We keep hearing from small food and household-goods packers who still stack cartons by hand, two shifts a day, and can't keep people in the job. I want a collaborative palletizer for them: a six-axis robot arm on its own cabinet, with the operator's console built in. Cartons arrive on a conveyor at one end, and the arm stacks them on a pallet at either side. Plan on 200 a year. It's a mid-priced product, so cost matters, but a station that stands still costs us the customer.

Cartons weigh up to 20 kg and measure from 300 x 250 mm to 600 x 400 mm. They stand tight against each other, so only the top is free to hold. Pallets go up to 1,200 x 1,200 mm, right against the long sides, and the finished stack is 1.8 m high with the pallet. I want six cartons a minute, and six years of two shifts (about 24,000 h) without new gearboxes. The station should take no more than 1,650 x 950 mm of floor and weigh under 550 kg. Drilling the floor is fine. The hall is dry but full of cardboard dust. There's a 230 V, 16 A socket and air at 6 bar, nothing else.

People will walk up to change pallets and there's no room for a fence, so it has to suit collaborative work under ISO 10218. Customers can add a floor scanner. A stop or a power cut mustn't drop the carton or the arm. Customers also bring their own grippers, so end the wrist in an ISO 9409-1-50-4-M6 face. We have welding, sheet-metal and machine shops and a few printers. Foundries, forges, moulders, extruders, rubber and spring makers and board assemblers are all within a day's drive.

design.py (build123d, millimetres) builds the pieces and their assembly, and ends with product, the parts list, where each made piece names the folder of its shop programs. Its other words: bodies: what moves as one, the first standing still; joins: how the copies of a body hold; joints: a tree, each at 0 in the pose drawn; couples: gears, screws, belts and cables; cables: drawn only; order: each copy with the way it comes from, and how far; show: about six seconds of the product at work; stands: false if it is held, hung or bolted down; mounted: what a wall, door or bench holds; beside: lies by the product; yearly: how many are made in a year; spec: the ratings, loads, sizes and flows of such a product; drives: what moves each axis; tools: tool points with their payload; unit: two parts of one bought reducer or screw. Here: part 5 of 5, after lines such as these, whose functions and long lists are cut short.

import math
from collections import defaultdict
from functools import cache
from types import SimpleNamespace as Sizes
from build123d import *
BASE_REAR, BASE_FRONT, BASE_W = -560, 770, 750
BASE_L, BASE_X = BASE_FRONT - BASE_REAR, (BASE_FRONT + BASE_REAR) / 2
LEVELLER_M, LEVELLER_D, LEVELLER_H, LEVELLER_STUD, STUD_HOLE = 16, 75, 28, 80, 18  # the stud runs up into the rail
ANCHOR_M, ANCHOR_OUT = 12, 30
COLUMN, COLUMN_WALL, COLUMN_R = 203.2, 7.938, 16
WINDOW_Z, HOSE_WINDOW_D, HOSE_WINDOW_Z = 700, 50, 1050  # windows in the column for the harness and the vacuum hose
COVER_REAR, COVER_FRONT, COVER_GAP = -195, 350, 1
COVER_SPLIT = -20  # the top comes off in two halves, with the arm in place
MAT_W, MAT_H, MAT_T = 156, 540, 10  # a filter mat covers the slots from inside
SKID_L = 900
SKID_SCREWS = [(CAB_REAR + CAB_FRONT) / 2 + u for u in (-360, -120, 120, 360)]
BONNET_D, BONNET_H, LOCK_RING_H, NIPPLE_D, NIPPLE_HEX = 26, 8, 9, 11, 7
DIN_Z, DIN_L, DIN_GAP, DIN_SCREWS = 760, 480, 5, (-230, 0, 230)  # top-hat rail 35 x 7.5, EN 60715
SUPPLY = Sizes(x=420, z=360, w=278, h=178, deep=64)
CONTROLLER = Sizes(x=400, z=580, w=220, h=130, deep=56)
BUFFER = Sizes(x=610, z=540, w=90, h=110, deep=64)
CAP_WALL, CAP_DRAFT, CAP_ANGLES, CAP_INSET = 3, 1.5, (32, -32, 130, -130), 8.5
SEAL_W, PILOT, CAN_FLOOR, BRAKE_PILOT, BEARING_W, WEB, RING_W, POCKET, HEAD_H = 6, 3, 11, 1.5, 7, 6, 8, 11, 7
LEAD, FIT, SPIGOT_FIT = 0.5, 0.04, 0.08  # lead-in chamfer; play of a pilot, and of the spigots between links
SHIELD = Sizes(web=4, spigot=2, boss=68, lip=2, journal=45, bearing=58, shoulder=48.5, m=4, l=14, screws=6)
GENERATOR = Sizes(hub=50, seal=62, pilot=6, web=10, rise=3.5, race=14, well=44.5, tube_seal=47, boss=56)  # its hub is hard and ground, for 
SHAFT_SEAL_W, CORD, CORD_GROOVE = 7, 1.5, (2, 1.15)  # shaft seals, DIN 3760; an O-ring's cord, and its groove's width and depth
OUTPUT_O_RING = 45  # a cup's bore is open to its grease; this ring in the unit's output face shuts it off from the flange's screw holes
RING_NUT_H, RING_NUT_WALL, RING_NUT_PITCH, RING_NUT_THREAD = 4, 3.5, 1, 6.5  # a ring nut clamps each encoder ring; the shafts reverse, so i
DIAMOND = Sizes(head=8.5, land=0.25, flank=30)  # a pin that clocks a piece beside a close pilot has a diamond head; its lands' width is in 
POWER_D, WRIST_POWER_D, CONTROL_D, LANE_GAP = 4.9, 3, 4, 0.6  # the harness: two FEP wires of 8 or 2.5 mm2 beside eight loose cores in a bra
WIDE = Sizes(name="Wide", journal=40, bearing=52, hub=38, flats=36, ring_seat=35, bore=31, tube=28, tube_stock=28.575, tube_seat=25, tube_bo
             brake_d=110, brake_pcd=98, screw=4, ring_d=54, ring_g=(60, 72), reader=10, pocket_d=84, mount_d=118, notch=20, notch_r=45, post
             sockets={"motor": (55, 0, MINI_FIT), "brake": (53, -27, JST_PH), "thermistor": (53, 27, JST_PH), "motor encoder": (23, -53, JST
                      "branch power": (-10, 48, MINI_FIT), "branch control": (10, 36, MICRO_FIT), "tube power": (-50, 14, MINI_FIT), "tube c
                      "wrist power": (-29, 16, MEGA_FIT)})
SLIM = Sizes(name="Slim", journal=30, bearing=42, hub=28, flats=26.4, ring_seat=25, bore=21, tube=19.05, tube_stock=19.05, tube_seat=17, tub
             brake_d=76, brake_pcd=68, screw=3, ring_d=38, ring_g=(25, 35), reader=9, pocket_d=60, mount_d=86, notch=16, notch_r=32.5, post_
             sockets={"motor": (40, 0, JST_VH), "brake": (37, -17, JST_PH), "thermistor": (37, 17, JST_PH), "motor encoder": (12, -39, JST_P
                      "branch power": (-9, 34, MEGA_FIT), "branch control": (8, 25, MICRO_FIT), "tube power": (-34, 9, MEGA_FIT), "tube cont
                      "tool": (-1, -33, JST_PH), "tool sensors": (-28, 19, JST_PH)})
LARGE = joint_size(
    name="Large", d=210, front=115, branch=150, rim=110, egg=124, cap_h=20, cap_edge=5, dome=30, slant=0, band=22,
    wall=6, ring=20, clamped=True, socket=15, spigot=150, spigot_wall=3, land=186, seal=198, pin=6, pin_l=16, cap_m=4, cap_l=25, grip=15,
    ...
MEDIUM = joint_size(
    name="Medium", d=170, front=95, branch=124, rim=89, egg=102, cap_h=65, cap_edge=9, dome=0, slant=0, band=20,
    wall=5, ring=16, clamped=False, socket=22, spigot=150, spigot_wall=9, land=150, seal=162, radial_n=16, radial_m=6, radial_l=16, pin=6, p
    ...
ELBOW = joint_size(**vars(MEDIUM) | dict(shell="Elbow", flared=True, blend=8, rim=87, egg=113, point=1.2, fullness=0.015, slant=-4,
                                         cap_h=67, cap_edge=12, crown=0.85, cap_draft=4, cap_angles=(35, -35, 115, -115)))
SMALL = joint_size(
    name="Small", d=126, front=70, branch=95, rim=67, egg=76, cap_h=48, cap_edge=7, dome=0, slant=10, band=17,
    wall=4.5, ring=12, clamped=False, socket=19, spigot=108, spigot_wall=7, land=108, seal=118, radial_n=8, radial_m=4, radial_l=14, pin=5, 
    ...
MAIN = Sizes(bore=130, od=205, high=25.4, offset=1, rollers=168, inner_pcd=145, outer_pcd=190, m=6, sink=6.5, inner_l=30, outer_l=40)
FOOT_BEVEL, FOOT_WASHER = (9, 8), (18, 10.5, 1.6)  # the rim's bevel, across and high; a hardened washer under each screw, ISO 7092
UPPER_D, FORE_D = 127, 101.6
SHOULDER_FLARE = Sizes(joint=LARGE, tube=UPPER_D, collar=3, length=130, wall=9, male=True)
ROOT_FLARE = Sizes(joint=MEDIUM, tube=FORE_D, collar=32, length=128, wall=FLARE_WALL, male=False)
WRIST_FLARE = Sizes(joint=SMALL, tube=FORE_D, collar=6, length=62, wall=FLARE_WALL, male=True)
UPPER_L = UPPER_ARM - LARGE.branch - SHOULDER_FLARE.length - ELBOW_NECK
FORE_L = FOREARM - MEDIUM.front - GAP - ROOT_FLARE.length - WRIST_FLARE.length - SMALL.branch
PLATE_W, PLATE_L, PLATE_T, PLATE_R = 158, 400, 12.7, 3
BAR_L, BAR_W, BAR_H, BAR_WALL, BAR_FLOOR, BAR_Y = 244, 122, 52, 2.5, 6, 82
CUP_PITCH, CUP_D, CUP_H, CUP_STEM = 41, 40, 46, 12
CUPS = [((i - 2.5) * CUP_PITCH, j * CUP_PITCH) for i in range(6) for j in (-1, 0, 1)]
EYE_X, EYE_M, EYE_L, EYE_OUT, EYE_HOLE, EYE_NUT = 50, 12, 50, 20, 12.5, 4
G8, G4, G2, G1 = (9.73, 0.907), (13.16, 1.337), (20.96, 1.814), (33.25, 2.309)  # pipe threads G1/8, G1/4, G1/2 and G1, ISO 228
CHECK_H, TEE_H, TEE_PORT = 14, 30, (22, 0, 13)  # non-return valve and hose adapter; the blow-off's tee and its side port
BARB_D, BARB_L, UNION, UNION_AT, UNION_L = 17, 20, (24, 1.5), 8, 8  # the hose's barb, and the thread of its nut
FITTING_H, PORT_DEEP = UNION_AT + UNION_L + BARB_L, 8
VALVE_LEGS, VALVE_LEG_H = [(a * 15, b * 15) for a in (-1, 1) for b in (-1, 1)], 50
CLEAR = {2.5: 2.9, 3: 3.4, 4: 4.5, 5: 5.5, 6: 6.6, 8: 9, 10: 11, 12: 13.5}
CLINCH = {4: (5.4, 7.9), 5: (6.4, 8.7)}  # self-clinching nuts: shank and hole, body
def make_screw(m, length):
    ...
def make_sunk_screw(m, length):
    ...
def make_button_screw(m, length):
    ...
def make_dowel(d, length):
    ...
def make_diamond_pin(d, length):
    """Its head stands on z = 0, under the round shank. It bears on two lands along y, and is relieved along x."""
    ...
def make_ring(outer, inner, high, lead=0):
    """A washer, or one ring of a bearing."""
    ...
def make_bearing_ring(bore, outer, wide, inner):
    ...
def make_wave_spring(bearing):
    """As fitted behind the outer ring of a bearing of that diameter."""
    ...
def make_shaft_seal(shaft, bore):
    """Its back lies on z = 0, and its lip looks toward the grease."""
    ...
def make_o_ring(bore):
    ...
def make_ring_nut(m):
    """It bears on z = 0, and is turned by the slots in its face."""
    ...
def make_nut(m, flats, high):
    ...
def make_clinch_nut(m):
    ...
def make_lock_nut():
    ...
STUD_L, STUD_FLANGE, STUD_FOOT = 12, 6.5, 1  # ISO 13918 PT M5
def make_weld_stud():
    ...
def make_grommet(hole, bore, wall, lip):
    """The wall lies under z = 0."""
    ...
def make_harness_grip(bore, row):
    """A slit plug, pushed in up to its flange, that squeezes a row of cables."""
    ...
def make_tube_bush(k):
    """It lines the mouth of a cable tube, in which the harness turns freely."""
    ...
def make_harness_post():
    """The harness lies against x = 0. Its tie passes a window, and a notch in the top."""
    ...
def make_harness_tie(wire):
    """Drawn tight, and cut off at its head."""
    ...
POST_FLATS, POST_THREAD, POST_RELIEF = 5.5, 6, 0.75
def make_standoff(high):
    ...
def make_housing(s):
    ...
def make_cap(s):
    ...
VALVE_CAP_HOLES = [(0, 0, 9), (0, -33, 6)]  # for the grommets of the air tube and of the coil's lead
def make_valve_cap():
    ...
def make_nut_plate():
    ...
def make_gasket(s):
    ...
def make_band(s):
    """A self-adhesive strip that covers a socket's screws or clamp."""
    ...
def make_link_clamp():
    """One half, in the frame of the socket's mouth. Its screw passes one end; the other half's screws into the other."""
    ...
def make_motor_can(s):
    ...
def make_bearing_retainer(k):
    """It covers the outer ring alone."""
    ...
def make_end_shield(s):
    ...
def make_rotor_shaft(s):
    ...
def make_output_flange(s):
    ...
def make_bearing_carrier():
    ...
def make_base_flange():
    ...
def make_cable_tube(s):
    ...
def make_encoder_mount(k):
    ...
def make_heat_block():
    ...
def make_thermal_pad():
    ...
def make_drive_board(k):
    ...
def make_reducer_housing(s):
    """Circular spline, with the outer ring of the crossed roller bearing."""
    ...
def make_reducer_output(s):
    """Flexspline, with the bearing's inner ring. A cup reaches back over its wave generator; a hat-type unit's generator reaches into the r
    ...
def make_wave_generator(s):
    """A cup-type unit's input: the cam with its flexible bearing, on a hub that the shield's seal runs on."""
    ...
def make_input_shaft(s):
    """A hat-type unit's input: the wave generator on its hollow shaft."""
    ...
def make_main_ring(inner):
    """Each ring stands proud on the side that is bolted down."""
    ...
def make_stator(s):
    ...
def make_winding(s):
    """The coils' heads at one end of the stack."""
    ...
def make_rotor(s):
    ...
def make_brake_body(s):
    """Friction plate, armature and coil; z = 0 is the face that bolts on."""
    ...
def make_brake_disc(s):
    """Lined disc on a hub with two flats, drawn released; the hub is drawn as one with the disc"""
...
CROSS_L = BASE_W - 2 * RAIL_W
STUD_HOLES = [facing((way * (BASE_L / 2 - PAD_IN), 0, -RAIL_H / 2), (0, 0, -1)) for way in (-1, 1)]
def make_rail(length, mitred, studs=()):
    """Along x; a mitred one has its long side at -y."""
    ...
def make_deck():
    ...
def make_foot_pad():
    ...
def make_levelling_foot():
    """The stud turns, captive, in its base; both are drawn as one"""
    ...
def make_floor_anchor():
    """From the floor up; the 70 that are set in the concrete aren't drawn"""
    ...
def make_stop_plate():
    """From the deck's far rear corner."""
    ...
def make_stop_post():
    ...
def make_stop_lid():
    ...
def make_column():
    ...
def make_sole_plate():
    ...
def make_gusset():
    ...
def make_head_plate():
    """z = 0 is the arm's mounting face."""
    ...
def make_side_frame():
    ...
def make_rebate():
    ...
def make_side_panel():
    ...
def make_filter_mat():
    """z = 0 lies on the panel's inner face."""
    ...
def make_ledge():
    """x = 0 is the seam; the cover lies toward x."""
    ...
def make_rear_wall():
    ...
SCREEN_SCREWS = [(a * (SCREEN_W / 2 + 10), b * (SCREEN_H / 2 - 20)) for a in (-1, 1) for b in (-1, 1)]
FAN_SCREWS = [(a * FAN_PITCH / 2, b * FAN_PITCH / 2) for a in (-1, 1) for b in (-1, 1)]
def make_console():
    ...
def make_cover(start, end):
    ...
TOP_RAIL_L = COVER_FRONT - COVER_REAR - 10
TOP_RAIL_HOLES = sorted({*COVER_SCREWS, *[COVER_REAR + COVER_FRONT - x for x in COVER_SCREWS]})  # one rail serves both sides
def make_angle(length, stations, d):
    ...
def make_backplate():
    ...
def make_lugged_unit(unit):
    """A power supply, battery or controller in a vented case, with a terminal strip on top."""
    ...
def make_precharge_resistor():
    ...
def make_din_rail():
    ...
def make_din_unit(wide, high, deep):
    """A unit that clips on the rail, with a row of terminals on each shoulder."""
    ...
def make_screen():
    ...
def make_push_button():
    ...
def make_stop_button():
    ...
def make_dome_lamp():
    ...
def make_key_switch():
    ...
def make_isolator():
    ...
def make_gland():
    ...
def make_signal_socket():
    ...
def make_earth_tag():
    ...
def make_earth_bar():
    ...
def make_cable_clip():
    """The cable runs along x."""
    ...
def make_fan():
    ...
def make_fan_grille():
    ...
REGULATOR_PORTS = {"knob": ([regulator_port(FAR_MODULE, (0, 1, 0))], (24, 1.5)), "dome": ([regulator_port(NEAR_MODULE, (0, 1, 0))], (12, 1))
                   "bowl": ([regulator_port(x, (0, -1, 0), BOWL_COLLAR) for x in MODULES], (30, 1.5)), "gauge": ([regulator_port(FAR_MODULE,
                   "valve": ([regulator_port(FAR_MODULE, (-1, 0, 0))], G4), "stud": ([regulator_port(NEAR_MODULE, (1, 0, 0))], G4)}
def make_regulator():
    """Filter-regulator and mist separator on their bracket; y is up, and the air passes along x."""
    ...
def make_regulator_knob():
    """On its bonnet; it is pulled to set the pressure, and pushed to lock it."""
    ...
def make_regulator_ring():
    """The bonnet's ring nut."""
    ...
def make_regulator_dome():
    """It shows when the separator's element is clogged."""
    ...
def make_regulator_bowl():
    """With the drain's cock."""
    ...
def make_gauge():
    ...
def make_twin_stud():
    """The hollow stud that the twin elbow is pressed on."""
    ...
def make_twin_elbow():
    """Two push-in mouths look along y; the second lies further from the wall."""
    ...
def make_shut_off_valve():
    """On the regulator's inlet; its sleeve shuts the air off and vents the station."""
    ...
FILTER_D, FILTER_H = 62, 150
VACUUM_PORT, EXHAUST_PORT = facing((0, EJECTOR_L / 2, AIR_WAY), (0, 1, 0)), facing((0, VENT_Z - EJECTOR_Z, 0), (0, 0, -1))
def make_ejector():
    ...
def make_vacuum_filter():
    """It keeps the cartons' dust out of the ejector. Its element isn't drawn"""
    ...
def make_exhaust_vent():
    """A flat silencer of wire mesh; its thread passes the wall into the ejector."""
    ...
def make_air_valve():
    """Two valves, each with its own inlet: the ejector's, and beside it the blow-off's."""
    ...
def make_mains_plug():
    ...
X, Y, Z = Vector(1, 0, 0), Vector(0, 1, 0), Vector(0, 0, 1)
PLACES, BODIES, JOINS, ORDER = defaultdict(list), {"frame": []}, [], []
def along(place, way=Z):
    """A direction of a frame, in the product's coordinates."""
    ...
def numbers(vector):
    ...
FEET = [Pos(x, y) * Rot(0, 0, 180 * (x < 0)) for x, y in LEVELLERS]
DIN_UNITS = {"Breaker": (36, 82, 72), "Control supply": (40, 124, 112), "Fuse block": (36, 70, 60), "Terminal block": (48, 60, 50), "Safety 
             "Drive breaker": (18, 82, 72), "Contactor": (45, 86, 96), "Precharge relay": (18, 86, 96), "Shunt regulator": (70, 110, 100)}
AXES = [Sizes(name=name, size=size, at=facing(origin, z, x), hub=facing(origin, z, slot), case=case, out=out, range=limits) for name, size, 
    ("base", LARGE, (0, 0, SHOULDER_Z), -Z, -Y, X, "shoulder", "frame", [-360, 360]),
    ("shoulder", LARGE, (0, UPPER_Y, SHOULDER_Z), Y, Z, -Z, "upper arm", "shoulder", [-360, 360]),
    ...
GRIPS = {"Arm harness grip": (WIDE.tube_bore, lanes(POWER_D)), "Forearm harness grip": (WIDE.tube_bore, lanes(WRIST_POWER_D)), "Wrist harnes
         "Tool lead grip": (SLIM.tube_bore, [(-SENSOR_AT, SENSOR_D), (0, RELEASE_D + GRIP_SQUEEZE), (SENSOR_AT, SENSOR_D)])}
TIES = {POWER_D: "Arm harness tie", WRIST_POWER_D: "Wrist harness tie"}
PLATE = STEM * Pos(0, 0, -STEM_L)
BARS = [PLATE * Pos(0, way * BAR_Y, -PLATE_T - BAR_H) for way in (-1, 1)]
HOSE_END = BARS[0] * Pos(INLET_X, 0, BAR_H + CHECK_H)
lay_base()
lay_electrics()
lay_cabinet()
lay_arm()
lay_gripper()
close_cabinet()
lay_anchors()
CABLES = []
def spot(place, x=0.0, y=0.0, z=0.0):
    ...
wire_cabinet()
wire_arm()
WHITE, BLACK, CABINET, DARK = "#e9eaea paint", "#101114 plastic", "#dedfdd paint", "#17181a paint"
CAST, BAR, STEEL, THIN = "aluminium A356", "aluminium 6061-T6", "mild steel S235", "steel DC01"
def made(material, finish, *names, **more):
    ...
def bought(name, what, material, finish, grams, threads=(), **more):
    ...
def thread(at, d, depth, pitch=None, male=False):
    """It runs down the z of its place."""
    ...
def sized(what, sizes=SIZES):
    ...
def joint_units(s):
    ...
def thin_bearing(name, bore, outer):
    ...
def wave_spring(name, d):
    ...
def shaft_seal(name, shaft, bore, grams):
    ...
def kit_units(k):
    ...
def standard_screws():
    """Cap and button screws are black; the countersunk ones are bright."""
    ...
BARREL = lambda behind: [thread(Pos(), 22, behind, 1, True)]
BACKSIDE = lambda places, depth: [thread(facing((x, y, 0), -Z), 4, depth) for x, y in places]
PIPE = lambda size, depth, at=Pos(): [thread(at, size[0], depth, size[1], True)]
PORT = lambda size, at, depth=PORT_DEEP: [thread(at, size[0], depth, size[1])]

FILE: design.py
STUB = lambda part: PIPE(REGULATOR_PORTS[part][1], PORT_DEEP - 1)
REGULATOR_NAME, RELEASE_NAME = "air unit G1/4: filter-regulator 0.5 to 8 bar and mist separator, with shut-off valve, gauge, twin push-in elbow 8 mm and bracket", "vacuum release solenoid valve 2/2, 48 V 3 W, closed at rest"
FITTING_NAME = "swivel hose fitting G1/2 with sealing ring, 17 mm barb and union nut, for 22 mm hose"
MAIN_NAME = f"sealed crossed roller slewing bearing {MAIN.bore} x {MAIN.od} x {MAIN.high}, preloaded, C 42 kN, C0 96 kN, twelve counterbored holes in each ring"
EYE_NAME = "diffuse photocell M12 with background suppression, range 150 mm, 5 V 30 mA, NPN, with lead"
RING_NUTS = sorted({m for k in (WIDE, SLIM) for m in (k.ring_seat, k.tube_seat)})
DIAMOND_GRAMS = {(4, 16): 1.3, (5, 16): 2, (5, 20): 2.6, (6, 16): 2.9, (6, 24): 4.6}
CUP_NAME = "bellows suction cup 40 mm, 3.5 folds, silicone, on a G1/8 stem with flow valve and sealing ring, 42 N"

PIECES = {
    **made(STEEL, DARK, "Deck", "Side rail", "End rail", "Cross member", "Foot pad", "Stop plate", "Stop post", "Stop lid", "Column", "Sole plate", "Gusset", "Head plate"),
    **made(THIN, CABINET, "Side frame", "Panel rebate", "Side panel", "Rear wall", "Console", "Rear cover", "Front cover", "Cover ledge"),
    **made(STEEL, CABINET, "Skid rail", "Top rail"),
    **made("galvanised steel DX51D", "zinc steel", "Backplate", "Nut plate"),
    **made("stainless steel 304", "stainless steel", "Hose outlet"),
    # The foundry treats the castings to T6 before they are machined; that step isn't listed
    **made(CAST, WHITE, "Foot", "Shoulder flare", "Elbow housing", "Forearm root", "Wrist flare", *sized("housing")),
    **made(CAST, "aluminium", *sized("motor can")),
    **made("steel C45", "blackened steel", *sized("rotor shaft")),
    **made("aluminium 7075-T6", "aluminium", *sized("output flange"), "Base flange", "Bearing carrier", "Link clamp"),
    **made(BAR, "aluminium", *sized("cable tube"), *sized("encoder mount", ("Wide", "Slim")), "Stem", "Gripper plate"),
    **made(BAR, WHITE, "Upper tube", "Forearm tube", "Tool ring"),
    **made(BAR, "#141517 paint", "Tool flange"),
    **made("aluminium 6063-T6", "aluminium", "Vacuum bar", "Heat block"),
    **made("acetal (POM)", BLACK, "Bar cover"),
    **made("ABS", BLACK, *sized("cap"), "Valve cap"),
    **made("PET", "#e9eaea plastic", *sized("band"), flexible=True),
    **made("foam", "black rubber", *sized("gasket")), **made("rubber NBR", "black rubber", "Bar gasket"),
    **made("PA12", BLACK, *sized("hose eye", ("Upper", "Forearm")), *sized("hose liner", ("Upper", "Forearm")), "Harness post"),
    **made("FR4", "green", *sized("drive board", ("Wide", "Slim"))),
    **made(BAR, "aluminium", *sized("end shield", ("Large", "Medium"))),
    **made("galvanised steel DX51D", "zinc steel", *sized("bearing retainer", ("Wide", "Slim"))),
    **made("ABS", BLACK, "Elbow cap"), **made("foam", "black rubber", "Elbow gasket"),
    **joint_units(LARGE), **joint_units(MEDIUM), **joint_units(SMALL), **kit_units(WIDE), **kit_units(SLIM), **standard_screws(),
    **thin_bearing("Front bearing", SHIELD.journal, SHIELD.bearing), **wave_spring("Front wave spring", SHIELD.bearing), **wave_spring("Slim rotor wave spring", SLIM.bearing),
    **shaft_seal("Generator seal", GENERATOR.hub, GENERATOR.seal, 11), **shaft_seal("Cable tube seal", WIDE.tube, GENERATOR.tube_seal, 12),
    **{f"{s.name} shield O-ring": {"bought": f"ORING {s.gear.oring}x{CORD}"} for s in (LARGE, MEDIUM)},
    "Output O-ring": {"bought": f"ORING {OUTPUT_O_RING}x{CORD}"},
    **{name: {"bought": "ISO2338 " + name.split()[1]} for name in PLACES if name.startswith("Dowel")},
    **{name: entry for (d, length), grams in DIAMOND_GRAMS.items() for name, entry in bought(
        f"Diamond pin {d}x{length}", f"diamond locating pin {d} m6 x {length}, head {d - FIT:g} x {DIAMOND.head}, hardened and ground", "steel", "bright steel", grams).items()},
    "Washer M10": {"bought": "ISO7089 M10"}, "Washer M12": {"bought": "ISO7089 M12"}, "Thin nut M16": {"bought": "ISO4035 M16"}, "Nut M12": {"bought": "ISO4032 M12"},
    **bought("Hardened washer M10", "hardened washer 10.5 x 18 x 1.6, 300 HV", "steel", "zinc steel", 2.1),
    **{name: entry for m in RING_NUTS for name, entry in bought(
        f"Ring nut M{m}", f"self-locking slotted ring nut M{m} x {RING_NUT_PITCH} with a nylon patch, {m + 2 * RING_NUT_WALL:g} x {RING_NUT_H}", "steel", "blackened steel", round(0.33 * (m + RING_NUT_WALL)),
        [thread(Pos(0, 0, RING_NUT_H), m, RING_NUT_H, RING_NUT_PITCH)]).items()},
    **{name: entry for grip, (bore, row) in GRIPS.items() for name, entry in bought(
        grip, f"slit rubber strain relief plug for a {bore} mm bore, three cables {', '.join(f'{d:g}' for _, d in row)}", "rubber EPDM", "black rubber", round(bore ** 2 / 200, 1)).items()},
    **{name: entry for tie in TIES.values() for name, entry in bought(tie, "cable tie 2.5 mm wide", "PA6", BLACK, 0.2, flexible=True).items()},
    **bought("Main bearing inner", MAIN_NAME, "bearing steel", "bright steel", 1450), **bought("Main bearing outer", MAIN_NAME, "bearing steel", "bright steel", 1850),

    **bought("Floor anchor", "wedge anchor M12 for concrete, 100 long, set 70 deep, 10 kN", "steel", "zinc steel", 26, [thread(Pos(0, 0, ANCHOR_OUT), ANCHOR_M, ANCHOR_OUT, male=True)]),
    "Washer M5": {"bought": "ISO7089 M5"}, "Nut M5": {"bought": "ISO4032 M5"}, "Lock nut M5": {"bought": "ISO7040 M5"}, **{f"Clinch nut M{m}": {"bought": f"CLINCH M{m}"} for m in CLINCH},
    **bought("Weld stud", "weld stud M5 x 12, ISO 13918 PT, steel 4.8, copper plated", STEEL, "copper plated steel", 1.62, [thread(Pos(0, 0, STUD_L), 5, STUD_L - 2, male=True)]),
    **bought("Column grommet", "rubber grommet for a 50 mm hole, 50 x 42, 8 mm panel", "rubber EPDM", "black rubber", 14),
    **bought("Tube grommet", "rubber grommet for a 9 mm hole, 9 x 6, 3 mm panel", "rubber EPDM", "black rubber", 0.5),
    **bought("Lead grommet", "rubber grommet for a 6 mm hole, 6 x 3, 3 mm panel", "rubber EPDM", "black rubber", 0.3),
    **bought("Hose sleeve", "rubber push-in sleeve grommet 25 x 22 x 20", "rubber EPDM", "black rubber", 3),
    **bought("Cable clip", "self-adhesive cable clip 9 mm", "PA6", BLACK, 1.5),
    **bought("Thermal pad", "thermal gap pad 40 x 23 x 2.5, 3 W/m K, tacky, insulating", "silicone", "#8d939b rubber", 6),
    **{name: entry for h in (SLIM.post_h, WIDE.post_h, VALVE_LEG_H) for name, entry in bought(
        f"Standoff M3x{h}", f"male-female hexagon standoff M3 x {h} + 6, 5.5 across flats, brass", "brass", "nickel", round(0.2226 * h, 2),
        [thread(Pos(0, 0, -POST_RELIEF), 3, POST_THREAD - POST_RELIEF, male=True), thread(Pos(0, 0, h), 3, POST_THREAD)]).items()},
    **bought("Levelling foot", "steel levelling foot M16 x 80, base 75 with anchor lug, 1500 kg", "steel", "zinc steel", 1200, [thread(Pos(0, 0, LEVELLER_H + LEVELLER_STUD), LEVELLER_M, LEVELLER_STUD, male=True)]),
    **bought("Upper hose clip", "worm-drive hose clip 120 to 140, band 12", "stainless steel 304", "stainless steel", 42, flexible=True),
    **bought("Forearm hose clip", "worm-drive hose clip 100 to 120, band 12", "stainless steel 304", "stainless steel", 36, flexible=True),
    **bought("Cup stem", CUP_NAME, "aluminium", "nickel", 8, PIPE(G8, 5.5, Pos(0, 0, 5.5))),
    **bought("Suction cup", CUP_NAME, "silicone", "#12509e rubber", 12),
    **bought("Hose fitting", FITTING_NAME, "aluminium", "#141517 paint", 24, PIPE(G2, 7) + PIPE(UNION, UNION_L, Pos(0, 0, UNION_AT + UNION_L))),
    **bought("Hose nut", FITTING_NAME, "aluminium", "#141517 paint", 12, [thread(Pos(0, 0, UNION_L + 1), UNION[0], UNION_L + 1, UNION[1])]),
    **bought("Non-return valve", "vacuum non-return valve G1/2 with sealing ring", "aluminium", "#141517 paint", 18, PIPE(G2, 7) + PORT(G2, Pos(0, 0, CHECK_H))),
    **bought("Hose adapter", "extension G1/2, male and female, with sealing ring", "aluminium", "#141517 paint", 16, PIPE(G2, 7) + PORT(G2, Pos(0, 0, CHECK_H))),
    **bought("Blow-off tee", "run tee G1/2 with sealing ring and a push-in branch for 8 mm tube", "aluminium", "aluminium", 38, PIPE(G2, 7) + PORT(G2, Pos(0, 0, TEE_H))),
    **bought("Port plug", "blanking plug G1/8 with sealing ring", "aluminium", "aluminium", 4, PIPE(G8, 5.5)),
    **bought("Vacuum sensor", "pressure sensor G1/8 with sealing ring, -100 to 100 kPa, 5 V 10 mA, output 0.5 to 4.5 V, with lead", "stainless steel 304", "stainless steel", 26, PIPE(G8, 5.5)),
    **bought("Photocell", EYE_NAME, "brass", "nickel", 20, [thread(Pos(0, 0, EYE_OUT), EYE_M, EYE_L, 1, True)]),
    **bought("Photocell nut", "thin nut M12 x 1, 17 across flats", "brass", "nickel", 4.5, [thread(Pos(0, 0, EYE_NUT), EYE_M, EYE_NUT, 1)]),
    **bought("Vacuum filter", "in-line vacuum filter G1/2, 10 micron, 700 l/min, with a washable element", "PC", "#b9bcbd plastic", 230, PIPE(G2, 7) + PORT(G2, Pos(0, 0, FILTER_H))),
    **bought("Exhaust vent", "flat wire mesh silencer G1", "brass", "nickel", 95, PIPE(G1, 12)),
    **bought("Release fitting", "push-in fitting G1/2, 6 mm tube", "brass", "nickel", 38, PIPE(G2, 7)),
    **bought("Link elbow", "push-in elbow G1/4, 12 mm tube", "PBT-GF30", BLACK, 26, PIPE(G4, 6.5)),
    **bought("Release valve", RELEASE_NAME, "aluminium", "#2b93c9 paint", 130), **bought("Release coil", RELEASE_NAME, "PA6-GF30", BLACK, 110),
    **bought("Drive supply", "enclosed power supply 230 V to 48 V 3000 W, 62 A, with fans", "aluminium", "aluminium", 4000),
    **bought("Controller", "six-axis cobot controller with two-channel safety processor for speed, position and force, PL d, 24 V 40 W, CAN, Ethernet, 16 inputs and outputs", "steel", "#30343a paint", 1400),
    **bought("Buffer battery", "DC buffer supply 48 V 300 W, 40 Wh, with its own charger, cell protection, timed battery cut-off, remote-off input and mains-fail contact", "aluminium", "#30343a paint", 900),
    **bought("DIN rail", f"top-hat rail 35 x 7.5 x {DIN_L}, EN 60715", "steel", "zinc steel", 150),
    **bought("Drive breaker", "circuit breaker 1-pole C40, 60 V DC, for DIN rail", "PA6 V0", "#e4e4e0 plastic", 120),
    **bought("Fuse block", "fuse terminal block with four fuses, 10 A, 6.3 A, 2.5 A and 1 A, 60 V DC, for DIN rail", "PA6 V0", "#8b8f93 plastic", 90),
    **bought("Breaker", "circuit breaker 2-pole C16, 230 V, for DIN rail", "PA6 V0", "#e4e4e0 plastic", 220),
    **bought("Control supply", "DC converter 48 V to 24 V 240 W, 10 A, for DIN rail", "aluminium", "aluminium", 650),
    **bought("Safety relay", "configurable safety relay 24 V, PL e, six two-channel inputs, timed outputs, three pairs of 60 V 6 A contacts, manual reset, for DIN rail", "PC V0", "#e8c31c plastic", 350),
    **bought("Contactor", "contactor 48 V DC 80 A, coil 24 V, mirror contact, for DIN rail", "PA6 V0", "#55595e plastic", 520),
    **bought("Precharge relay", "relay with force-guided contacts, 60 V DC 8 A, coil 24 V, for DIN rail", "PA6 V0", "#55595e plastic", 90),
    **bought("Precharge resistor", "wirewound resistor 10 ohm 60 W in an aluminium case, with thermal cut-out", "aluminium", "aluminium", 170),
    **bought("Shunt regulator", "shunt regulator 52 V with resistor, 300 W, 3 kW peak, for DIN rail", "aluminium", "aluminium", 900),
    **bought("Terminal block", "distribution terminal block 24 V, 0 V, earth and eight control cores, for DIN rail", "PA6 V0", "#8b8f93 plastic", 120),
    **bought("Spring washer M5", "spring lock washer M5, DIN 127 B, 5.1 x 9.2 x 1.2", "spring steel", "zinc steel", 0.4),
    **bought("Earth tag", "ring terminal 2.5 mm2, M5, bare", "copper", "tin", 1),
    **bought("Earth bar", "earth bar with 8 screw terminals, brass", "brass", "brass", 120),
    **bought("Signal socket", "panel socket M12, 8 pins, in a 22 mm mount, 24 V", "brass", "nickel", 45, BARREL(22)),
    **bought("Safety socket", "panel socket M12, 12 pins, in a 22 mm mount, 24 V", "brass", "nickel", 45, BARREL(22)),
    **bought("Touch screen", "touch panel 15 inch, 24 V 20 W, Ethernet", "PC-ABS", BLACK, 2800, BACKSIDE(SCREEN_SCREWS, 7.5)),
    **bought("Start button", "push button 22 mm, green, 1 NO, 24 V", "PC", "#2e9e4f plastic", 35, BARREL(40)),
    **bought("Push button", "push button 22 mm, steel, 1 NO, 24 V", "stainless steel 304", "stainless steel", 45, BARREL(40)),
    **bought("Stop button", "emergency stop button 22 mm, 40 mm head, twist release, 2 NC, 24 V", "PC", "#c0281e plastic", 60, BARREL(40)),
    **bought("Key switch", "key switch 22 mm, two positions, 24 V", "zinc", "nickel", 70, BARREL(40)),
    **bought("Isolator", "rotary main switch 2-pole 25 A 230 V with auxiliary contact, centre mounting 22 mm", "PC V0", "#c0281e plastic", 150, BARREL(55)),
    **bought("Dome lamp", "dome signal lamp 48 mm, three colours, with buzzer, 24 V 2 W", "PC", "#eef0f6 plastic", 60, BARREL(22)),
    **bought("Mains gland", "cable gland M22 for 8 mm cord", "PA6", BLACK, 18, BARREL(14)),
    **bought("Air bulkhead", "push-in bulkhead union M22, 8 mm tube", "brass", "nickel", 60, BARREL(14)),
    **bought("Panel nut M22", "panel nut M22 x 1", "brass", "nickel", 10, [thread(Pos(0, 0, 6), 22, 6, 1)]),
    **bought("Fan", "cabinet fan 120 x 120 x 25, 24 V 5 W", "PBT-GF30", BLACK, 160),
    **bought("Fan grille", "fan filter with grille 148 x 148", "ABS", "#cfd0cc plastic", 110, BACKSIDE(FAN_SCREWS, 10)),
    **bought("Filter mat", f"flame-retardant filter mat {MAT_W} x {MAT_H} x {MAT_T}, washable, with self-adhesive hook tape round its edge", "polyester fleece", BLACK, 20),
    **bought("Regulator", REGULATOR_NAME, "aluminium", "#26282b paint", 330, [thread(at, d, PORT_DEEP, pitch) for places, (d, pitch) in REGULATOR_PORTS.values() for at in places]),
    **bought("Regulator knob", REGULATOR_NAME, "acetal (POM)", BLACK, 30, STUB("knob") + PIPE((BONNET_D, 1.5), LOCK_RING_H, Pos(0, 0, BONNET_H + LOCK_RING_H))),
    **bought("Regulator ring", REGULATOR_NAME, "acetal (POM)", "#d8344a plastic", 4, PORT((BONNET_D, 1.5), Pos(0, 0, LOCK_RING_H), LOCK_RING_H)),
    **bought("Regulator dome", REGULATOR_NAME, "PC", "#f2f2f0 plastic", 5, STUB("dome")),
    **bought("Regulator bowl", REGULATOR_NAME, "PC", "#b4b5b1 plastic", 50, STUB("bowl")),
    **bought("Regulator stud", REGULATOR_NAME, "brass", "nickel", 22, STUB("stud")),
    **bought("Regulator elbow", REGULATOR_NAME, "PBT-GF30", "#3a3d42 plastic", 20),
    **bought("Regulator gauge", REGULATOR_NAME, "steel", BLACK, 50, STUB("gauge")),
    **bought("Regulator valve", REGULATOR_NAME, "aluminium", BLACK, 40, STUB("valve")),
    **bought("Ejector", "multi-stage vacuum ejector, 600 l/min, -75 kPa, with ducted exhaust and vacuum switch 24 V", "aluminium", "aluminium", 850, PORT(G2, VACUUM_PORT) + PORT(G1, EXHAUST_PORT, 12)),
    **bought("Air valve", "twin solenoid air valve 2/2, push-in ports 8 mm, 24 V 4 W each, one latching, one closed at rest", "aluminium", "#30343a paint", 480),
    **bought("Mains plug", "mains plug 230 V 16 A with earth", "PVC", BLACK, 60),
}


def copies(name, piece):
    return [at * piece for at in PLACES[name]]


if __name__ == "__main__":
    assembly = Compound(children=[
        *copies("Deck", make_deck()),  # Deck
        *copies("Side rail", make_rail(BASE_L, True, STUD_HOLES)),  # Side rail
        *copies("End rail", make_rail(BASE_W, True)),  # End rail
        *copies("Cross member", make_rail(CROSS_L, False)),  # Cross member
        *copies("Foot pad", make_foot_pad()),  # Foot pad
        *copies("Levelling foot", make_levelling_foot()),  # Levelling foot
        *copies("Floor anchor", make_floor_anchor()),  # Floor anchor
        *copies("Earth tag", make_earth_tag()),  # Earth tag
        *copies("Cable clip", make_cable_clip()),  # Cable clip
        *copies("Stop plate", make_stop_plate()),  # Stop plate
        *copies("Stop post", make_stop_post()),  # Stop post
        *copies("Stop lid", make_stop_lid()),  # Stop lid
        *copies("Sole plate", make_sole_plate()),  # Sole plate
        *copies("Column", make_column()),  # Column
        *copies("Gusset", make_gusset()),  # Gusset
        *copies("Head plate", make_head_plate()),  # Head plate
        *copies("Column grommet", make_grommet(HOSE_WINDOW_D, 42, COLUMN_WALL, 2.5)),  # Column grommet
        *copies("Backplate", make_backplate()),  # Backplate
        *copies("Drive supply", make_lugged_unit(SUPPLY)),  # Drive supply
        *copies("Controller", make_lugged_unit(CONTROLLER)),  # Controller
        *copies("Buffer battery", make_lugged_unit(BUFFER)),  # Buffer battery
        *copies("Precharge resistor", make_precharge_resistor()),  # Precharge resistor
        *copies("DIN rail", make_din_rail()),  # DIN rail
        *copies("Breaker", make_din_unit(*DIN_UNITS["Breaker"])),  # Breaker
        *copies("Drive breaker", make_din_unit(*DIN_UNITS["Drive breaker"])),  # Drive breaker
        *copies("Fuse block", make_din_unit(*DIN_UNITS["Fuse block"])),  # Fuse block
        *copies("Control supply", make_din_unit(*DIN_UNITS["Control supply"])),  # Control supply
        *copies("Safety relay", make_din_unit(*DIN_UNITS["Safety relay"])),  # Safety relay
        *copies("Contactor", make_din_unit(*DIN_UNITS["Contactor"])),  # Contactor
        *copies("Precharge relay", make_din_unit(*DIN_UNITS["Precharge relay"])),  # Precharge relay
        *copies("Shunt regulator", make_din_unit(*DIN_UNITS["Shunt regulator"])),  # Shunt regulator
        *copies("Terminal block", make_din_unit(*DIN_UNITS["Terminal block"])),  # Terminal block
        *copies("Side frame", make_side_frame()),  # Side frame
        *copies("Panel rebate", make_rebate()),  # Panel rebate
        *copies("Skid rail", make_angle(SKID_L, SKID_SCREWS, CLEAR[8])),  # Skid rail
        *copies("Top rail", make_angle(TOP_RAIL_L, TOP_RAIL_HOLES, CLINCH[4][0])),  # Top rail
        *copies("Rear wall", make_rear_wall()),  # Rear wall
        *copies("Console", make_console()),  # Console
        *copies("Cover ledge", make_ledge()),  # Cover ledge
        *copies("Touch screen", make_screen()),  # Touch screen
        *copies("Start button", make_push_button()),  # Start button
        *copies("Push button", make_push_button()),  # Push button
        *copies("Stop button", make_stop_button()),  # Stop button
        *copies("Key switch", make_key_switch()),  # Key switch
        *copies("Isolator", make_isolator()),  # Isolator
        *copies("Fan grille", make_fan_grille()),  # Fan grille
        *copies("Fan", make_fan()),  # Fan
        *copies("Mains gland", make_gland()),  # Mains gland
        *copies("Air bulkhead", make_gland()),  # Air bulkhead
        *copies("Signal socket", make_signal_socket()),  # Signal socket
        *copies("Safety socket", make_signal_socket()),  # Safety socket
        *copies("Regulator", make_regulator()),  # Regulator
        *copies("Regulator knob", make_regulator_knob()),  # Regulator knob
        *copies("Regulator ring", make_regulator_ring()),  # Regulator ring
        *copies("Regulator dome", make_regulator_dome()),  # Regulator dome
        *copies("Regulator stud", make_twin_stud()),  # Regulator stud
        *copies("Regulator elbow", make_twin_elbow()),  # Regulator elbow
        *copies("Regulator bowl", make_regulator_bowl()),  # Regulator bowl
        *copies("Regulator gauge", make_gauge()),  # Regulator gauge
        *copies("Regulator valve", make_shut_off_valve()),  # Regulator valve
        *copies("Ejector", make_ejector()),  # Ejector
        *copies("Exhaust vent", make_exhaust_vent()),  # Exhaust vent
        *copies("Vacuum filter", make_vacuum_filter()),  # Vacuum filter
        *copies("Air valve", make_air_valve()),  # Air valve
        *copies("Earth bar", make_earth_bar()),  # Earth bar
        *copies("Rear cover", make_cover(COVER_REAR, COVER_SPLIT)),  # Rear cover
        *copies("Front cover", make_cover(COVER_SPLIT, COVER_FRONT)),  # Front cover
        *copies("Dome lamp", make_dome_lamp()),  # Dome lamp
        *copies("Foot", make_foot()),  # Foot
        *copies("Hose outlet", make_hose_outlet()),  # Hose outlet
        *copies("Hose sleeve", make_hose_sleeve()),  # Hose sleeve
        *copies("Base flange", make_base_flange()),  # Base flange
        *copies("Main bearing outer", make_main_ring(False)),  # Main bearing outer
        *copies("Main bearing inner", make_main_ring(True)),  # Main bearing inner
        *copies("Bearing carrier", make_bearing_carrier()),  # Bearing carrier
        *copies("Large housing", make_housing(LARGE)),  # Large housing
        *copies("Large motor can", make_motor_can(LARGE)),  # Large motor can
        *copies("Wide rotor bearing outer", make_bearing_ring(WIDE.journal, WIDE.bearing, BEARING_W, False)),  # Wide rotor bearing outer
        *copies("Wide rotor bearing inner", make_bearing_ring(WIDE.journal, WIDE.bearing, BEARING_W, True)),  # Wide rotor bearing inner
        *copies("Wide bearing retainer", make_bearing_retainer(WIDE)),  # Wide bearing retainer
        *copies("Front bearing outer", make_bearing_ring(SHIELD.journal, SHIELD.bearing, BEARING_W, False)),  # Front bearing outer
        *copies("Front bearing inner", make_bearing_ring(SHIELD.journal, SHIELD.bearing, BEARING_W, True)),  # Front bearing inner
        *copies("Front wave spring", make_wave_spring(SHIELD.bearing)),  # Front wave spring
        *copies("Generator seal", make_shaft_seal(GENERATOR.hub, GENERATOR.seal)),  # Generator seal
        *copies("Cable tube seal", make_shaft_seal(WIDE.tube, GENERATOR.tube_seal)),  # Cable tube seal
        *copies("Large stator", make_stator(LARGE)),  # Large stator
        *copies("Large winding", make_winding(LARGE)),  # Large winding
        *copies("Large reducer housing", make_reducer_housing(LARGE)),  # Large reducer housing
        *copies("Large reducer output", make_reducer_output(LARGE)),  # Large reducer output
        *copies("Large reducer input", make_wave_generator(LARGE)),  # Large reducer input
        *copies("Large end shield", make_end_shield(LARGE)),  # Large end shield
        *copies("Large shield O-ring", make_o_ring(LARGE.gear.oring)),  # Large shield O-ring
        *copies("Large rotor shaft", make_rotor_shaft(LARGE)),  # Large rotor shaft
        *copies("Large rotor", make_rotor(LARGE)),  # Large rotor
        *copies("Large lip seal", make_lip_seal(LARGE)),  # Large lip seal
        *copies("Large brake", make_brake_body(LARGE)),  # Large brake
        *copies("Large brake disc", make_brake_disc(LARGE)),  # Large brake disc
        *copies("Wide motor encoder ring", make_motor_ring(WIDE)),  # Wide motor encoder ring
        *copies("Wide encoder mount", make_encoder_mount(WIDE)),  # Wide encoder mount
        *copies("Wide tube bearing outer", make_bearing_ring(WIDE.tube_seat, WIDE.tube_bearing, WIDE.tube_bearing_w, False)),  # Wide tube bearing outer
        *copies("Wide tube bearing inner", make_bearing_ring(WIDE.tube_seat, WIDE.tube_bearing, WIDE.tube_bearing_w, True)),  # Wide tube bearing inner
        *copies("Wide tube wave spring", make_wave_spring(WIDE.tube_bearing)),  # Wide tube wave spring
        *copies("Wide read head", make_read_head(WIDE)),  # Wide read head
        *copies("Output O-ring", make_o_ring(OUTPUT_O_RING)),  # Output O-ring
        *copies("Large output flange", make_output_flange(LARGE)),  # Large output flange
        *copies("Large cable tube", make_cable_tube(LARGE)),  # Large cable tube
        *copies("Wide output encoder ring", make_output_ring(WIDE)),  # Wide output encoder ring
        *copies("Heat block", make_heat_block()),  # Heat block
        *copies("Thermal pad", make_thermal_pad()),  # Thermal pad
        *copies("Wide drive board", make_drive_board(WIDE)),  # Wide drive board
        *copies("Large gasket", make_gasket(LARGE)),  # Large gasket
        *copies("Large cap", make_cap(LARGE)),  # Large cap
        *copies("Link clamp", make_link_clamp()),  # Link clamp
        *copies("Large band", make_band(LARGE)),  # Large band
        *copies("Upper tube", make_link_tube(UPPER_D, UPPER_L)),  # Upper tube
        *copies("Shoulder flare", make_flare(SHOULDER_FLARE)),  # Shoulder flare
        *copies("Elbow housing", make_housing(ELBOW)),  # Elbow housing
        *copies("Elbow gasket", make_gasket(ELBOW)),  # Elbow gasket
        *copies("Elbow cap", make_cap(ELBOW)),  # Elbow cap
        *copies("Upper hose eye", make_saddle(UPPER_D, True)),  # Upper hose eye
        *copies("Upper hose liner", make_saddle(UPPER_D, False)),  # Upper hose liner
        *copies("Upper hose clip", make_hose_clip(UPPER_D)),  # Upper hose clip
        *copies("Medium housing", make_housing(MEDIUM)),  # Medium housing
        *copies("Medium motor can", make_motor_can(MEDIUM)),  # Medium motor can
        *copies("Medium stator", make_stator(MEDIUM)),  # Medium stator
        *copies("Medium winding", make_winding(MEDIUM)),  # Medium winding
        *copies("Medium reducer housing", make_reducer_housing(MEDIUM)),  # Medium reducer housing
        *copies("Medium reducer output", make_reducer_output(MEDIUM)),  # Medium reducer output
        *copies("Medium reducer input", make_wave_generator(MEDIUM)),  # Medium reducer input
        *copies("Medium end shield", make_end_shield(MEDIUM)),  # Medium end shield
        *copies("Medium shield O-ring", make_o_ring(MEDIUM.gear.oring)),  # Medium shield O-ring
        *copies("Medium rotor shaft", make_rotor_shaft(MEDIUM)),  # Medium rotor shaft
        *copies("Medium rotor", make_rotor(MEDIUM)),  # Medium rotor
        *copies("Medium lip seal", make_lip_seal(MEDIUM)),  # Medium lip seal
        *copies("Medium brake", make_brake_body(MEDIUM)),  # Medium brake
        *copies("Medium brake disc", make_brake_disc(MEDIUM)),  # Medium brake disc
        *copies("Medium output flange", make_output_flange(MEDIUM)),  # Medium output flange
        *copies("Medium cable tube", make_cable_tube(MEDIUM)),  # Medium cable tube
        *copies("Medium gasket", make_gasket(MEDIUM)),  # Medium gasket
        *copies("Medium cap", make_cap(MEDIUM)),  # Medium cap
        *copies("Medium band", make_band(MEDIUM)),  # Medium band
        *copies("Forearm tube", make_link_tube(FORE_D, FORE_L)),  # Forearm tube
        *copies("Forearm root", make_flare(ROOT_FLARE)),  # Forearm root
        *copies("Wrist flare", make_flare(WRIST_FLARE)),  # Wrist flare
        *copies("Forearm hose eye", make_saddle(FORE_D, True)),  # Forearm hose eye
        *copies("Forearm hose liner", make_saddle(FORE_D, False)),  # Forearm hose liner
        *copies("Forearm hose clip", make_hose_clip(FORE_D)),  # Forearm hose clip
        *copies("Small housing", make_housing(SMALL)),  # Small housing
        *copies("Small motor can", make_motor_can(SMALL)),  # Small motor can
        *copies("Slim rotor bearing outer", make_bearing_ring(SLIM.journal, SLIM.bearing, BEARING_W, False)),  # Slim rotor bearing outer
        *copies("Slim rotor bearing inner", make_bearing_ring(SLIM.journal, SLIM.bearing, BEARING_W, True)),  # Slim rotor bearing inner
        *copies("Slim rotor wave spring", make_wave_spring(SLIM.bearing)),  # Slim rotor wave spring
        *copies("Slim bearing retainer", make_bearing_retainer(SLIM)),  # Slim bearing retainer
        *copies("Small stator", make_stator(SMALL)),  # Small stator
        *copies("Small winding", make_winding(SMALL)),  # Small winding
        *copies("Small reducer housing", make_reducer_housing(SMALL)),  # Small reducer housing
        *copies("Small reducer output", make_reducer_output(SMALL)),  # Small reducer output
        *copies("Small reducer input", make_input_shaft(SMALL)),  # Small reducer input
        *copies("Small rotor shaft", make_rotor_shaft(SMALL)),  # Small rotor shaft
        *copies("Small rotor", make_rotor(SMALL)),  # Small rotor
        *copies("Small lip seal", make_lip_seal(SMALL)),  # Small lip seal
        *copies("Small brake", make_brake_body(SMALL)),  # Small brake
        *copies("Small brake disc", make_brake_disc(SMALL)),  # Small brake disc
        *copies("Slim motor encoder ring", make_motor_ring(SLIM)),  # Slim motor encoder ring
        *copies("Slim encoder mount", make_encoder_mount(SLIM)),  # Slim encoder mount
        *copies("Slim tube bearing outer", make_bearing_ring(SLIM.tube_seat, SLIM.tube_bearing, SLIM.tube_bearing_w, False)),  # Slim tube bearing outer
        *copies("Slim tube bearing inner", make_bearing_ring(SLIM.tube_seat, SLIM.tube_bearing, SLIM.tube_bearing_w, True)),  # Slim tube bearing inner
        *copies("Slim tube wave spring", make_wave_spring(SLIM.tube_bearing)),  # Slim tube wave spring
        *copies("Slim read head", make_read_head(SLIM)),  # Slim read head
        *copies("Small output flange", make_output_flange(SMALL)),  # Small output flange
        *copies("Small cable tube", make_cable_tube(SMALL)),  # Small cable tube
        *copies("Slim output encoder ring", make_output_ring(SLIM)),  # Slim output encoder ring
        *copies("Slim drive board", make_drive_board(SLIM)),  # Slim drive board
        *copies("Arm harness grip", make_harness_grip(*GRIPS["Arm harness grip"])),  # Arm harness grip
        *copies("Forearm harness grip", make_harness_grip(*GRIPS["Forearm harness grip"])),  # Forearm harness grip
        *copies("Wrist harness grip", make_harness_grip(*GRIPS["Wrist harness grip"])),  # Wrist harness grip
        *copies("Tool lead grip", make_harness_grip(*GRIPS["Tool lead grip"])),  # Tool lead grip
        *copies("Wide tube bush", make_tube_bush(WIDE)),  # Wide tube bush
        *copies("Slim tube bush", make_tube_bush(SLIM)),  # Slim tube bush

        *copies("Harness post", make_harness_post()),  # Harness post
        *copies("Arm harness tie", make_harness_tie(POWER_D)),  # Arm harness tie
        *copies("Wrist harness tie", make_harness_tie(WRIST_POWER_D)),  # Wrist harness tie
        *copies("Small gasket", make_gasket(SMALL)),  # Small gasket
        *copies("Small cap", make_cap(SMALL)),  # Small cap
        *copies("Small band", make_band(SMALL)),  # Small band
        *copies("Valve cap", make_valve_cap()),  # Valve cap
        *copies("Tube grommet", make_grommet(VALVE_CAP_HOLES[0][2], 6, CAP_WALL, 1.5)),  # Tube grommet
        *copies("Lead grommet", make_grommet(VALVE_CAP_HOLES[1][2], 3, CAP_WALL, 1.5)),  # Lead grommet
        *copies("Release valve", make_release_valve()),  # Release valve
        *copies("Release coil", make_release_coil()),  # Release coil
        *copies("Tool flange", make_tool_flange()),  # Tool flange
        *copies("Tool ring", make_tool_ring()),  # Tool ring
        *copies("Stem", make_stem()),  # Stem
        *copies("Gripper plate", make_gripper_plate()),  # Gripper plate
        *copies("Vacuum bar", make_vacuum_bar()),  # Vacuum bar
        *copies("Bar gasket", make_bar_gasket()),  # Bar gasket
        *copies("Bar cover", make_bar_cover()),  # Bar cover
        *copies("Cup stem", make_cup_stem()),  # Cup stem
        *copies("Suction cup", make_cup()),  # Suction cup
        *copies("Link elbow", make_elbow(G4, 12)),  # Link elbow
        *copies("Hose fitting", make_hose_fitting()),  # Hose fitting
        *copies("Hose nut", make_hose_nut()),  # Hose nut
        *copies("Non-return valve", make_pipe_piece(CHECK_H)),  # Non-return valve
        *copies("Blow-off tee", make_blow_off_tee()),  # Blow-off tee
        *copies("Hose adapter", make_pipe_piece(CHECK_H)),  # Hose adapter
        *copies("Port plug", make_port_plug()),  # Port plug
        *copies("Vacuum sensor", make_vacuum_sensor()),  # Vacuum sensor
        *copies("Photocell", make_photocell()),  # Photocell
        *copies("Photocell nut", make_nut(EYE_M, 17, EYE_NUT)),  # Photocell nut
        *copies("Release fitting", make_port_reducer()),  # Release fitting
        *copies("Side panel", make_side_panel()),  # Side panel
        *copies("Filter mat", make_filter_mat()),  # Filter mat
        *copies("Mains plug", make_mains_plug()),  # Mains plug
        *copies("Button screw M3x8", make_button_screw(3, 8)),  # Button screw M3x8
        *copies("Button screw M4x8", make_button_screw(4, 8)),  # Button screw M4x8
        *copies("Button screw M4x10", make_button_screw(4, 10)),  # Button screw M4x10
        *copies("Button screw M5x8", make_button_screw(5, 8)),  # Button screw M5x8
        *copies("Clinch nut M4", make_clinch_nut(4)),  # Clinch nut M4
        *copies("Clinch nut M5", make_clinch_nut(5)),  # Clinch nut M5
        *copies("Diamond pin 4x16", make_diamond_pin(4, 16)),  # Diamond pin 4x16
        *copies("Diamond pin 5x16", make_diamond_pin(5, 16)),  # Diamond pin 5x16
        *copies("Diamond pin 5x20", make_diamond_pin(5, 20)),  # Diamond pin 5x20
        *copies("Diamond pin 6x16", make_diamond_pin(6, 16)),  # Diamond pin 6x16
        *copies("Diamond pin 6x24", make_diamond_pin(6, 24)),  # Diamond pin 6x24
        *copies("Dowel 5x16", make_dowel(5, 16)),  # Dowel 5x16
        *copies("Dowel 6x16", make_dowel(6, 16)),  # Dowel 6x16
        *copies("Dowel 8x20", make_dowel(8, 20)),  # Dowel 8x20
        *copies("Hardened washer M10", make_ring(*FOOT_WASHER)),  # Hardened washer M10
        *copies("Lock nut M5", make_lock_nut()),  # Lock nut M5
        *copies("Nut M5", make_nut(5, 8, 4.7)),  # Nut M5
        *copies("Nut M12", make_nut(12, 18, 10.8)),  # Nut M12
        *copies("Nut plate", make_nut_plate()),  # Nut plate
        *copies("Panel nut M22", make_nut(22, 27, 6)),  # Panel nut M22
        *copies("Ring nut M17", make_ring_nut(17)),  # Ring nut M17
        *copies("Ring nut M25", make_ring_nut(25)),  # Ring nut M25
        *copies("Ring nut M35", make_ring_nut(35)),  # Ring nut M35
        *copies("Screw M2.5x10", make_screw(2.5, 10)),  # Screw M2.5x10
        *copies("Screw M3x6", make_screw(3, 6)),  # Screw M3x6
        *copies("Screw M3x10", make_screw(3, 10)),  # Screw M3x10
        *copies("Screw M3x12", make_screw(3, 12)),  # Screw M3x12
        *copies("Screw M3x16", make_screw(3, 16)),  # Screw M3x16
        *copies("Screw M3x20", make_screw(3, 20)),  # Screw M3x20
        *copies("Screw M3x45", make_screw(3, 45)),  # Screw M3x45
        *copies("Screw M4x6", make_screw(4, 6)),  # Screw M4x6
        *copies("Screw M4x8", make_screw(4, 8)),  # Screw M4x8
        *copies("Screw M4x20", make_screw(4, 20)),  # Screw M4x20
        *copies("Screw M4x25", make_screw(4, 25)),  # Screw M4x25
        *copies("Screw M4x35", make_screw(4, 35)),  # Screw M4x35
        *copies("Screw M4x50", make_screw(4, 50)),  # Screw M4x50
        *copies("Screw M4x60", make_screw(4, 60)),  # Screw M4x60
        *copies("Screw M5x8", make_screw(5, 8)),  # Screw M5x8
        *copies("Screw M5x16", make_screw(5, 16)),  # Screw M5x16
        *copies("Screw M5x18", make_screw(5, 18)),  # Screw M5x18
        *copies("Screw M5x35", make_screw(5, 35)),  # Screw M5x35
        *copies("Screw M6x20", make_screw(6, 20)),  # Screw M6x20
        *copies("Screw M6x25", make_screw(6, 25)),  # Screw M6x25
        *copies("Screw M6x30", make_screw(6, 30)),  # Screw M6x30
        *copies("Screw M6x35", make_screw(6, 35)),  # Screw M6x35
        *copies("Screw M6x40", make_screw(6, 40)),  # Screw M6x40
        *copies("Screw M8x16", make_screw(8, 16)),  # Screw M8x16
        *copies("Screw M8x40", make_screw(8, 40)),  # Screw M8x40
        *copies("Screw M8x60", make_screw(8, 60)),  # Screw M8x60
        *copies("Screw M10x25", make_screw(10, 25)),  # Screw M10x25
        *copies("Screw M10x35", make_screw(10, 35)),  # Screw M10x35
        *copies("Screw M12x30", make_screw(12, 30)),  # Screw M12x30
        *copies("Screw M12x35", make_screw(12, 35)),  # Screw M12x35
        *copies("Spring washer M5", make_ring(9.2, 5.1, 1.2)),  # Spring washer M5
        *copies("Standoff M3x12", make_standoff(12)),  # Standoff M3x12
        *copies("Standoff M3x15", make_standoff(15)),  # Standoff M3x15
        *copies("Standoff M3x50", make_standoff(50)),  # Standoff M3x50
        *copies("Sunk screw M4x14", make_sunk_screw(4, 14)),  # Sunk screw M4x14
        *copies("Sunk screw M4x20", make_sunk_screw(4, 20)),  # Sunk screw M4x20
        *copies("Sunk screw M5x12", make_sunk_screw(5, 12)),  # Sunk screw M5x12
        *copies("Sunk screw M6x16", make_sunk_screw(6, 16)),  # Sunk screw M6x16
        *copies("Thin nut M16", make_nut(16, 24, 8)),  # Thin nut M16
        *copies("Washer M5", make_ring(10, 5.3, 1)),  # Washer M5
        *copies("Washer M10", make_ring(20, 10.5, 2)),  # Washer M10
        *copies("Washer M12", make_ring(24, 13, 2.5)),  # Washer M12
        *copies("Weld stud", make_weld_stud()),  # Weld stud
    ])

product = {
    "name": "Collaborative palletizer",
    "yearly": 200,
    "pieces": PIECES,
    "bodies": BODIES,
    "joins": JOINS,
    "joints": [
        *[{"name": j.name, "type": "hinge", "on": on, "moves": moves, "at": numbers(j.at.position), "axis": numbers(along(j.at)), "range": j.range}
          for j in AXES for on, moves in [(j.out, j.case) if j in AXES[:2] else (j.case, j.out)]],
        *[{"name": j.name + " rotor", "type": "hinge", "on": j.case, "moves": j.name + " rotor", "at": numbers(j.at.position), "axis": numbers(along(j.at))} for j in AXES]],
    "couples": [{"follows": j.name + " rotor", "drive": j.name, "ratio": j.size.gear.ratio * (1 if j in AXES[:2] else -1), "between": [j.input, j.reducer if j in AXES[:2] else j.output], "unit": True} for j in AXES],
    # Rated is the reducer's torque for its life of 10,000 h at 2000 rpm. The shoulder's motor gives 1080 N m without pause (9 N m, 39 A).
    # Over a pallet the loaded shoulder holds 740 to 900 N m, at full stretch 1080, and while it waits its brake holds. A cycle's mean is
    # 790 N m at 430 rpm: under the 1090 that the reducer may bear on average, and good for 30,000 h. The controller keeps the tool under
    # 2 m/s, from which the stretched arm stops in 0.4 s. The elbow holds 350 N m.
    "drives": [{"joint": j.name, "by": [j.stator, j.rotor], "rated": j.size.rated, "peak": j.size.peak, "speed": j.size.speed, "brake": True} for j in AXES],
    "tools": [{"on": "Gripper plate-1", "at": numbers(PLATE.position - Z * (PLATE_T + BAR_H + CUP_STEM + CUP_H)), "payload_kg": 20}],
    "cables": CABLES,
    "order": ORDER,  # laying in the harness has no steps
    "stands": False,
    "mounted": [f"{piece}-{k + 1}" for piece in ("Floor anchor", "Levelling foot") for k in range(len(FEET))],
    "beside": ["Mains plug-1"],
    "show": [
        {"move": {"shoulder": -28, "elbow": -22, "wrist pitch": -50}, "seconds": 1.2},
        {"move": {"shoulder": -8, "elbow": -12, "wrist pitch": -20}, "seconds": 0.8},
        {"move": {"base": -80, "tool roll": 80, "forearm roll": 8}, "seconds": 1.4},
        {"move": {"shoulder": -50, "elbow": -18, "wrist pitch": -68, "forearm roll": 0, "tool roll": 170}, "seconds": 1.3},
        {"move": {"shoulder": -10, "elbow": -5, "wrist pitch": -15, "tool roll": 20}, "seconds": 1},
        {"move": {"base": 0, "shoulder": 0, "elbow": 0, "wrist pitch": 0, "tool roll": -110}, "seconds": 1.3}],
    "spec": {"grams": 480000, "volts": 230, "watts": 3000, "mates": [["Tool flange-1", "PCD 50"]],
             "loads": [{"on": "Gripper plate-1", "newtons": 400, "way": [0, 0, -1]}],  # the carton, while it is lifted
             "flows": [{"of": "air", "bar": 0.75, "in": numbers(spot(BARS[0], *CUPS[0], -CUP_STEM - 4)), "out": numbers(spot(HOSE_END, 0, 0, FITTING_H - 4)), "bore": 3.5}]},
}
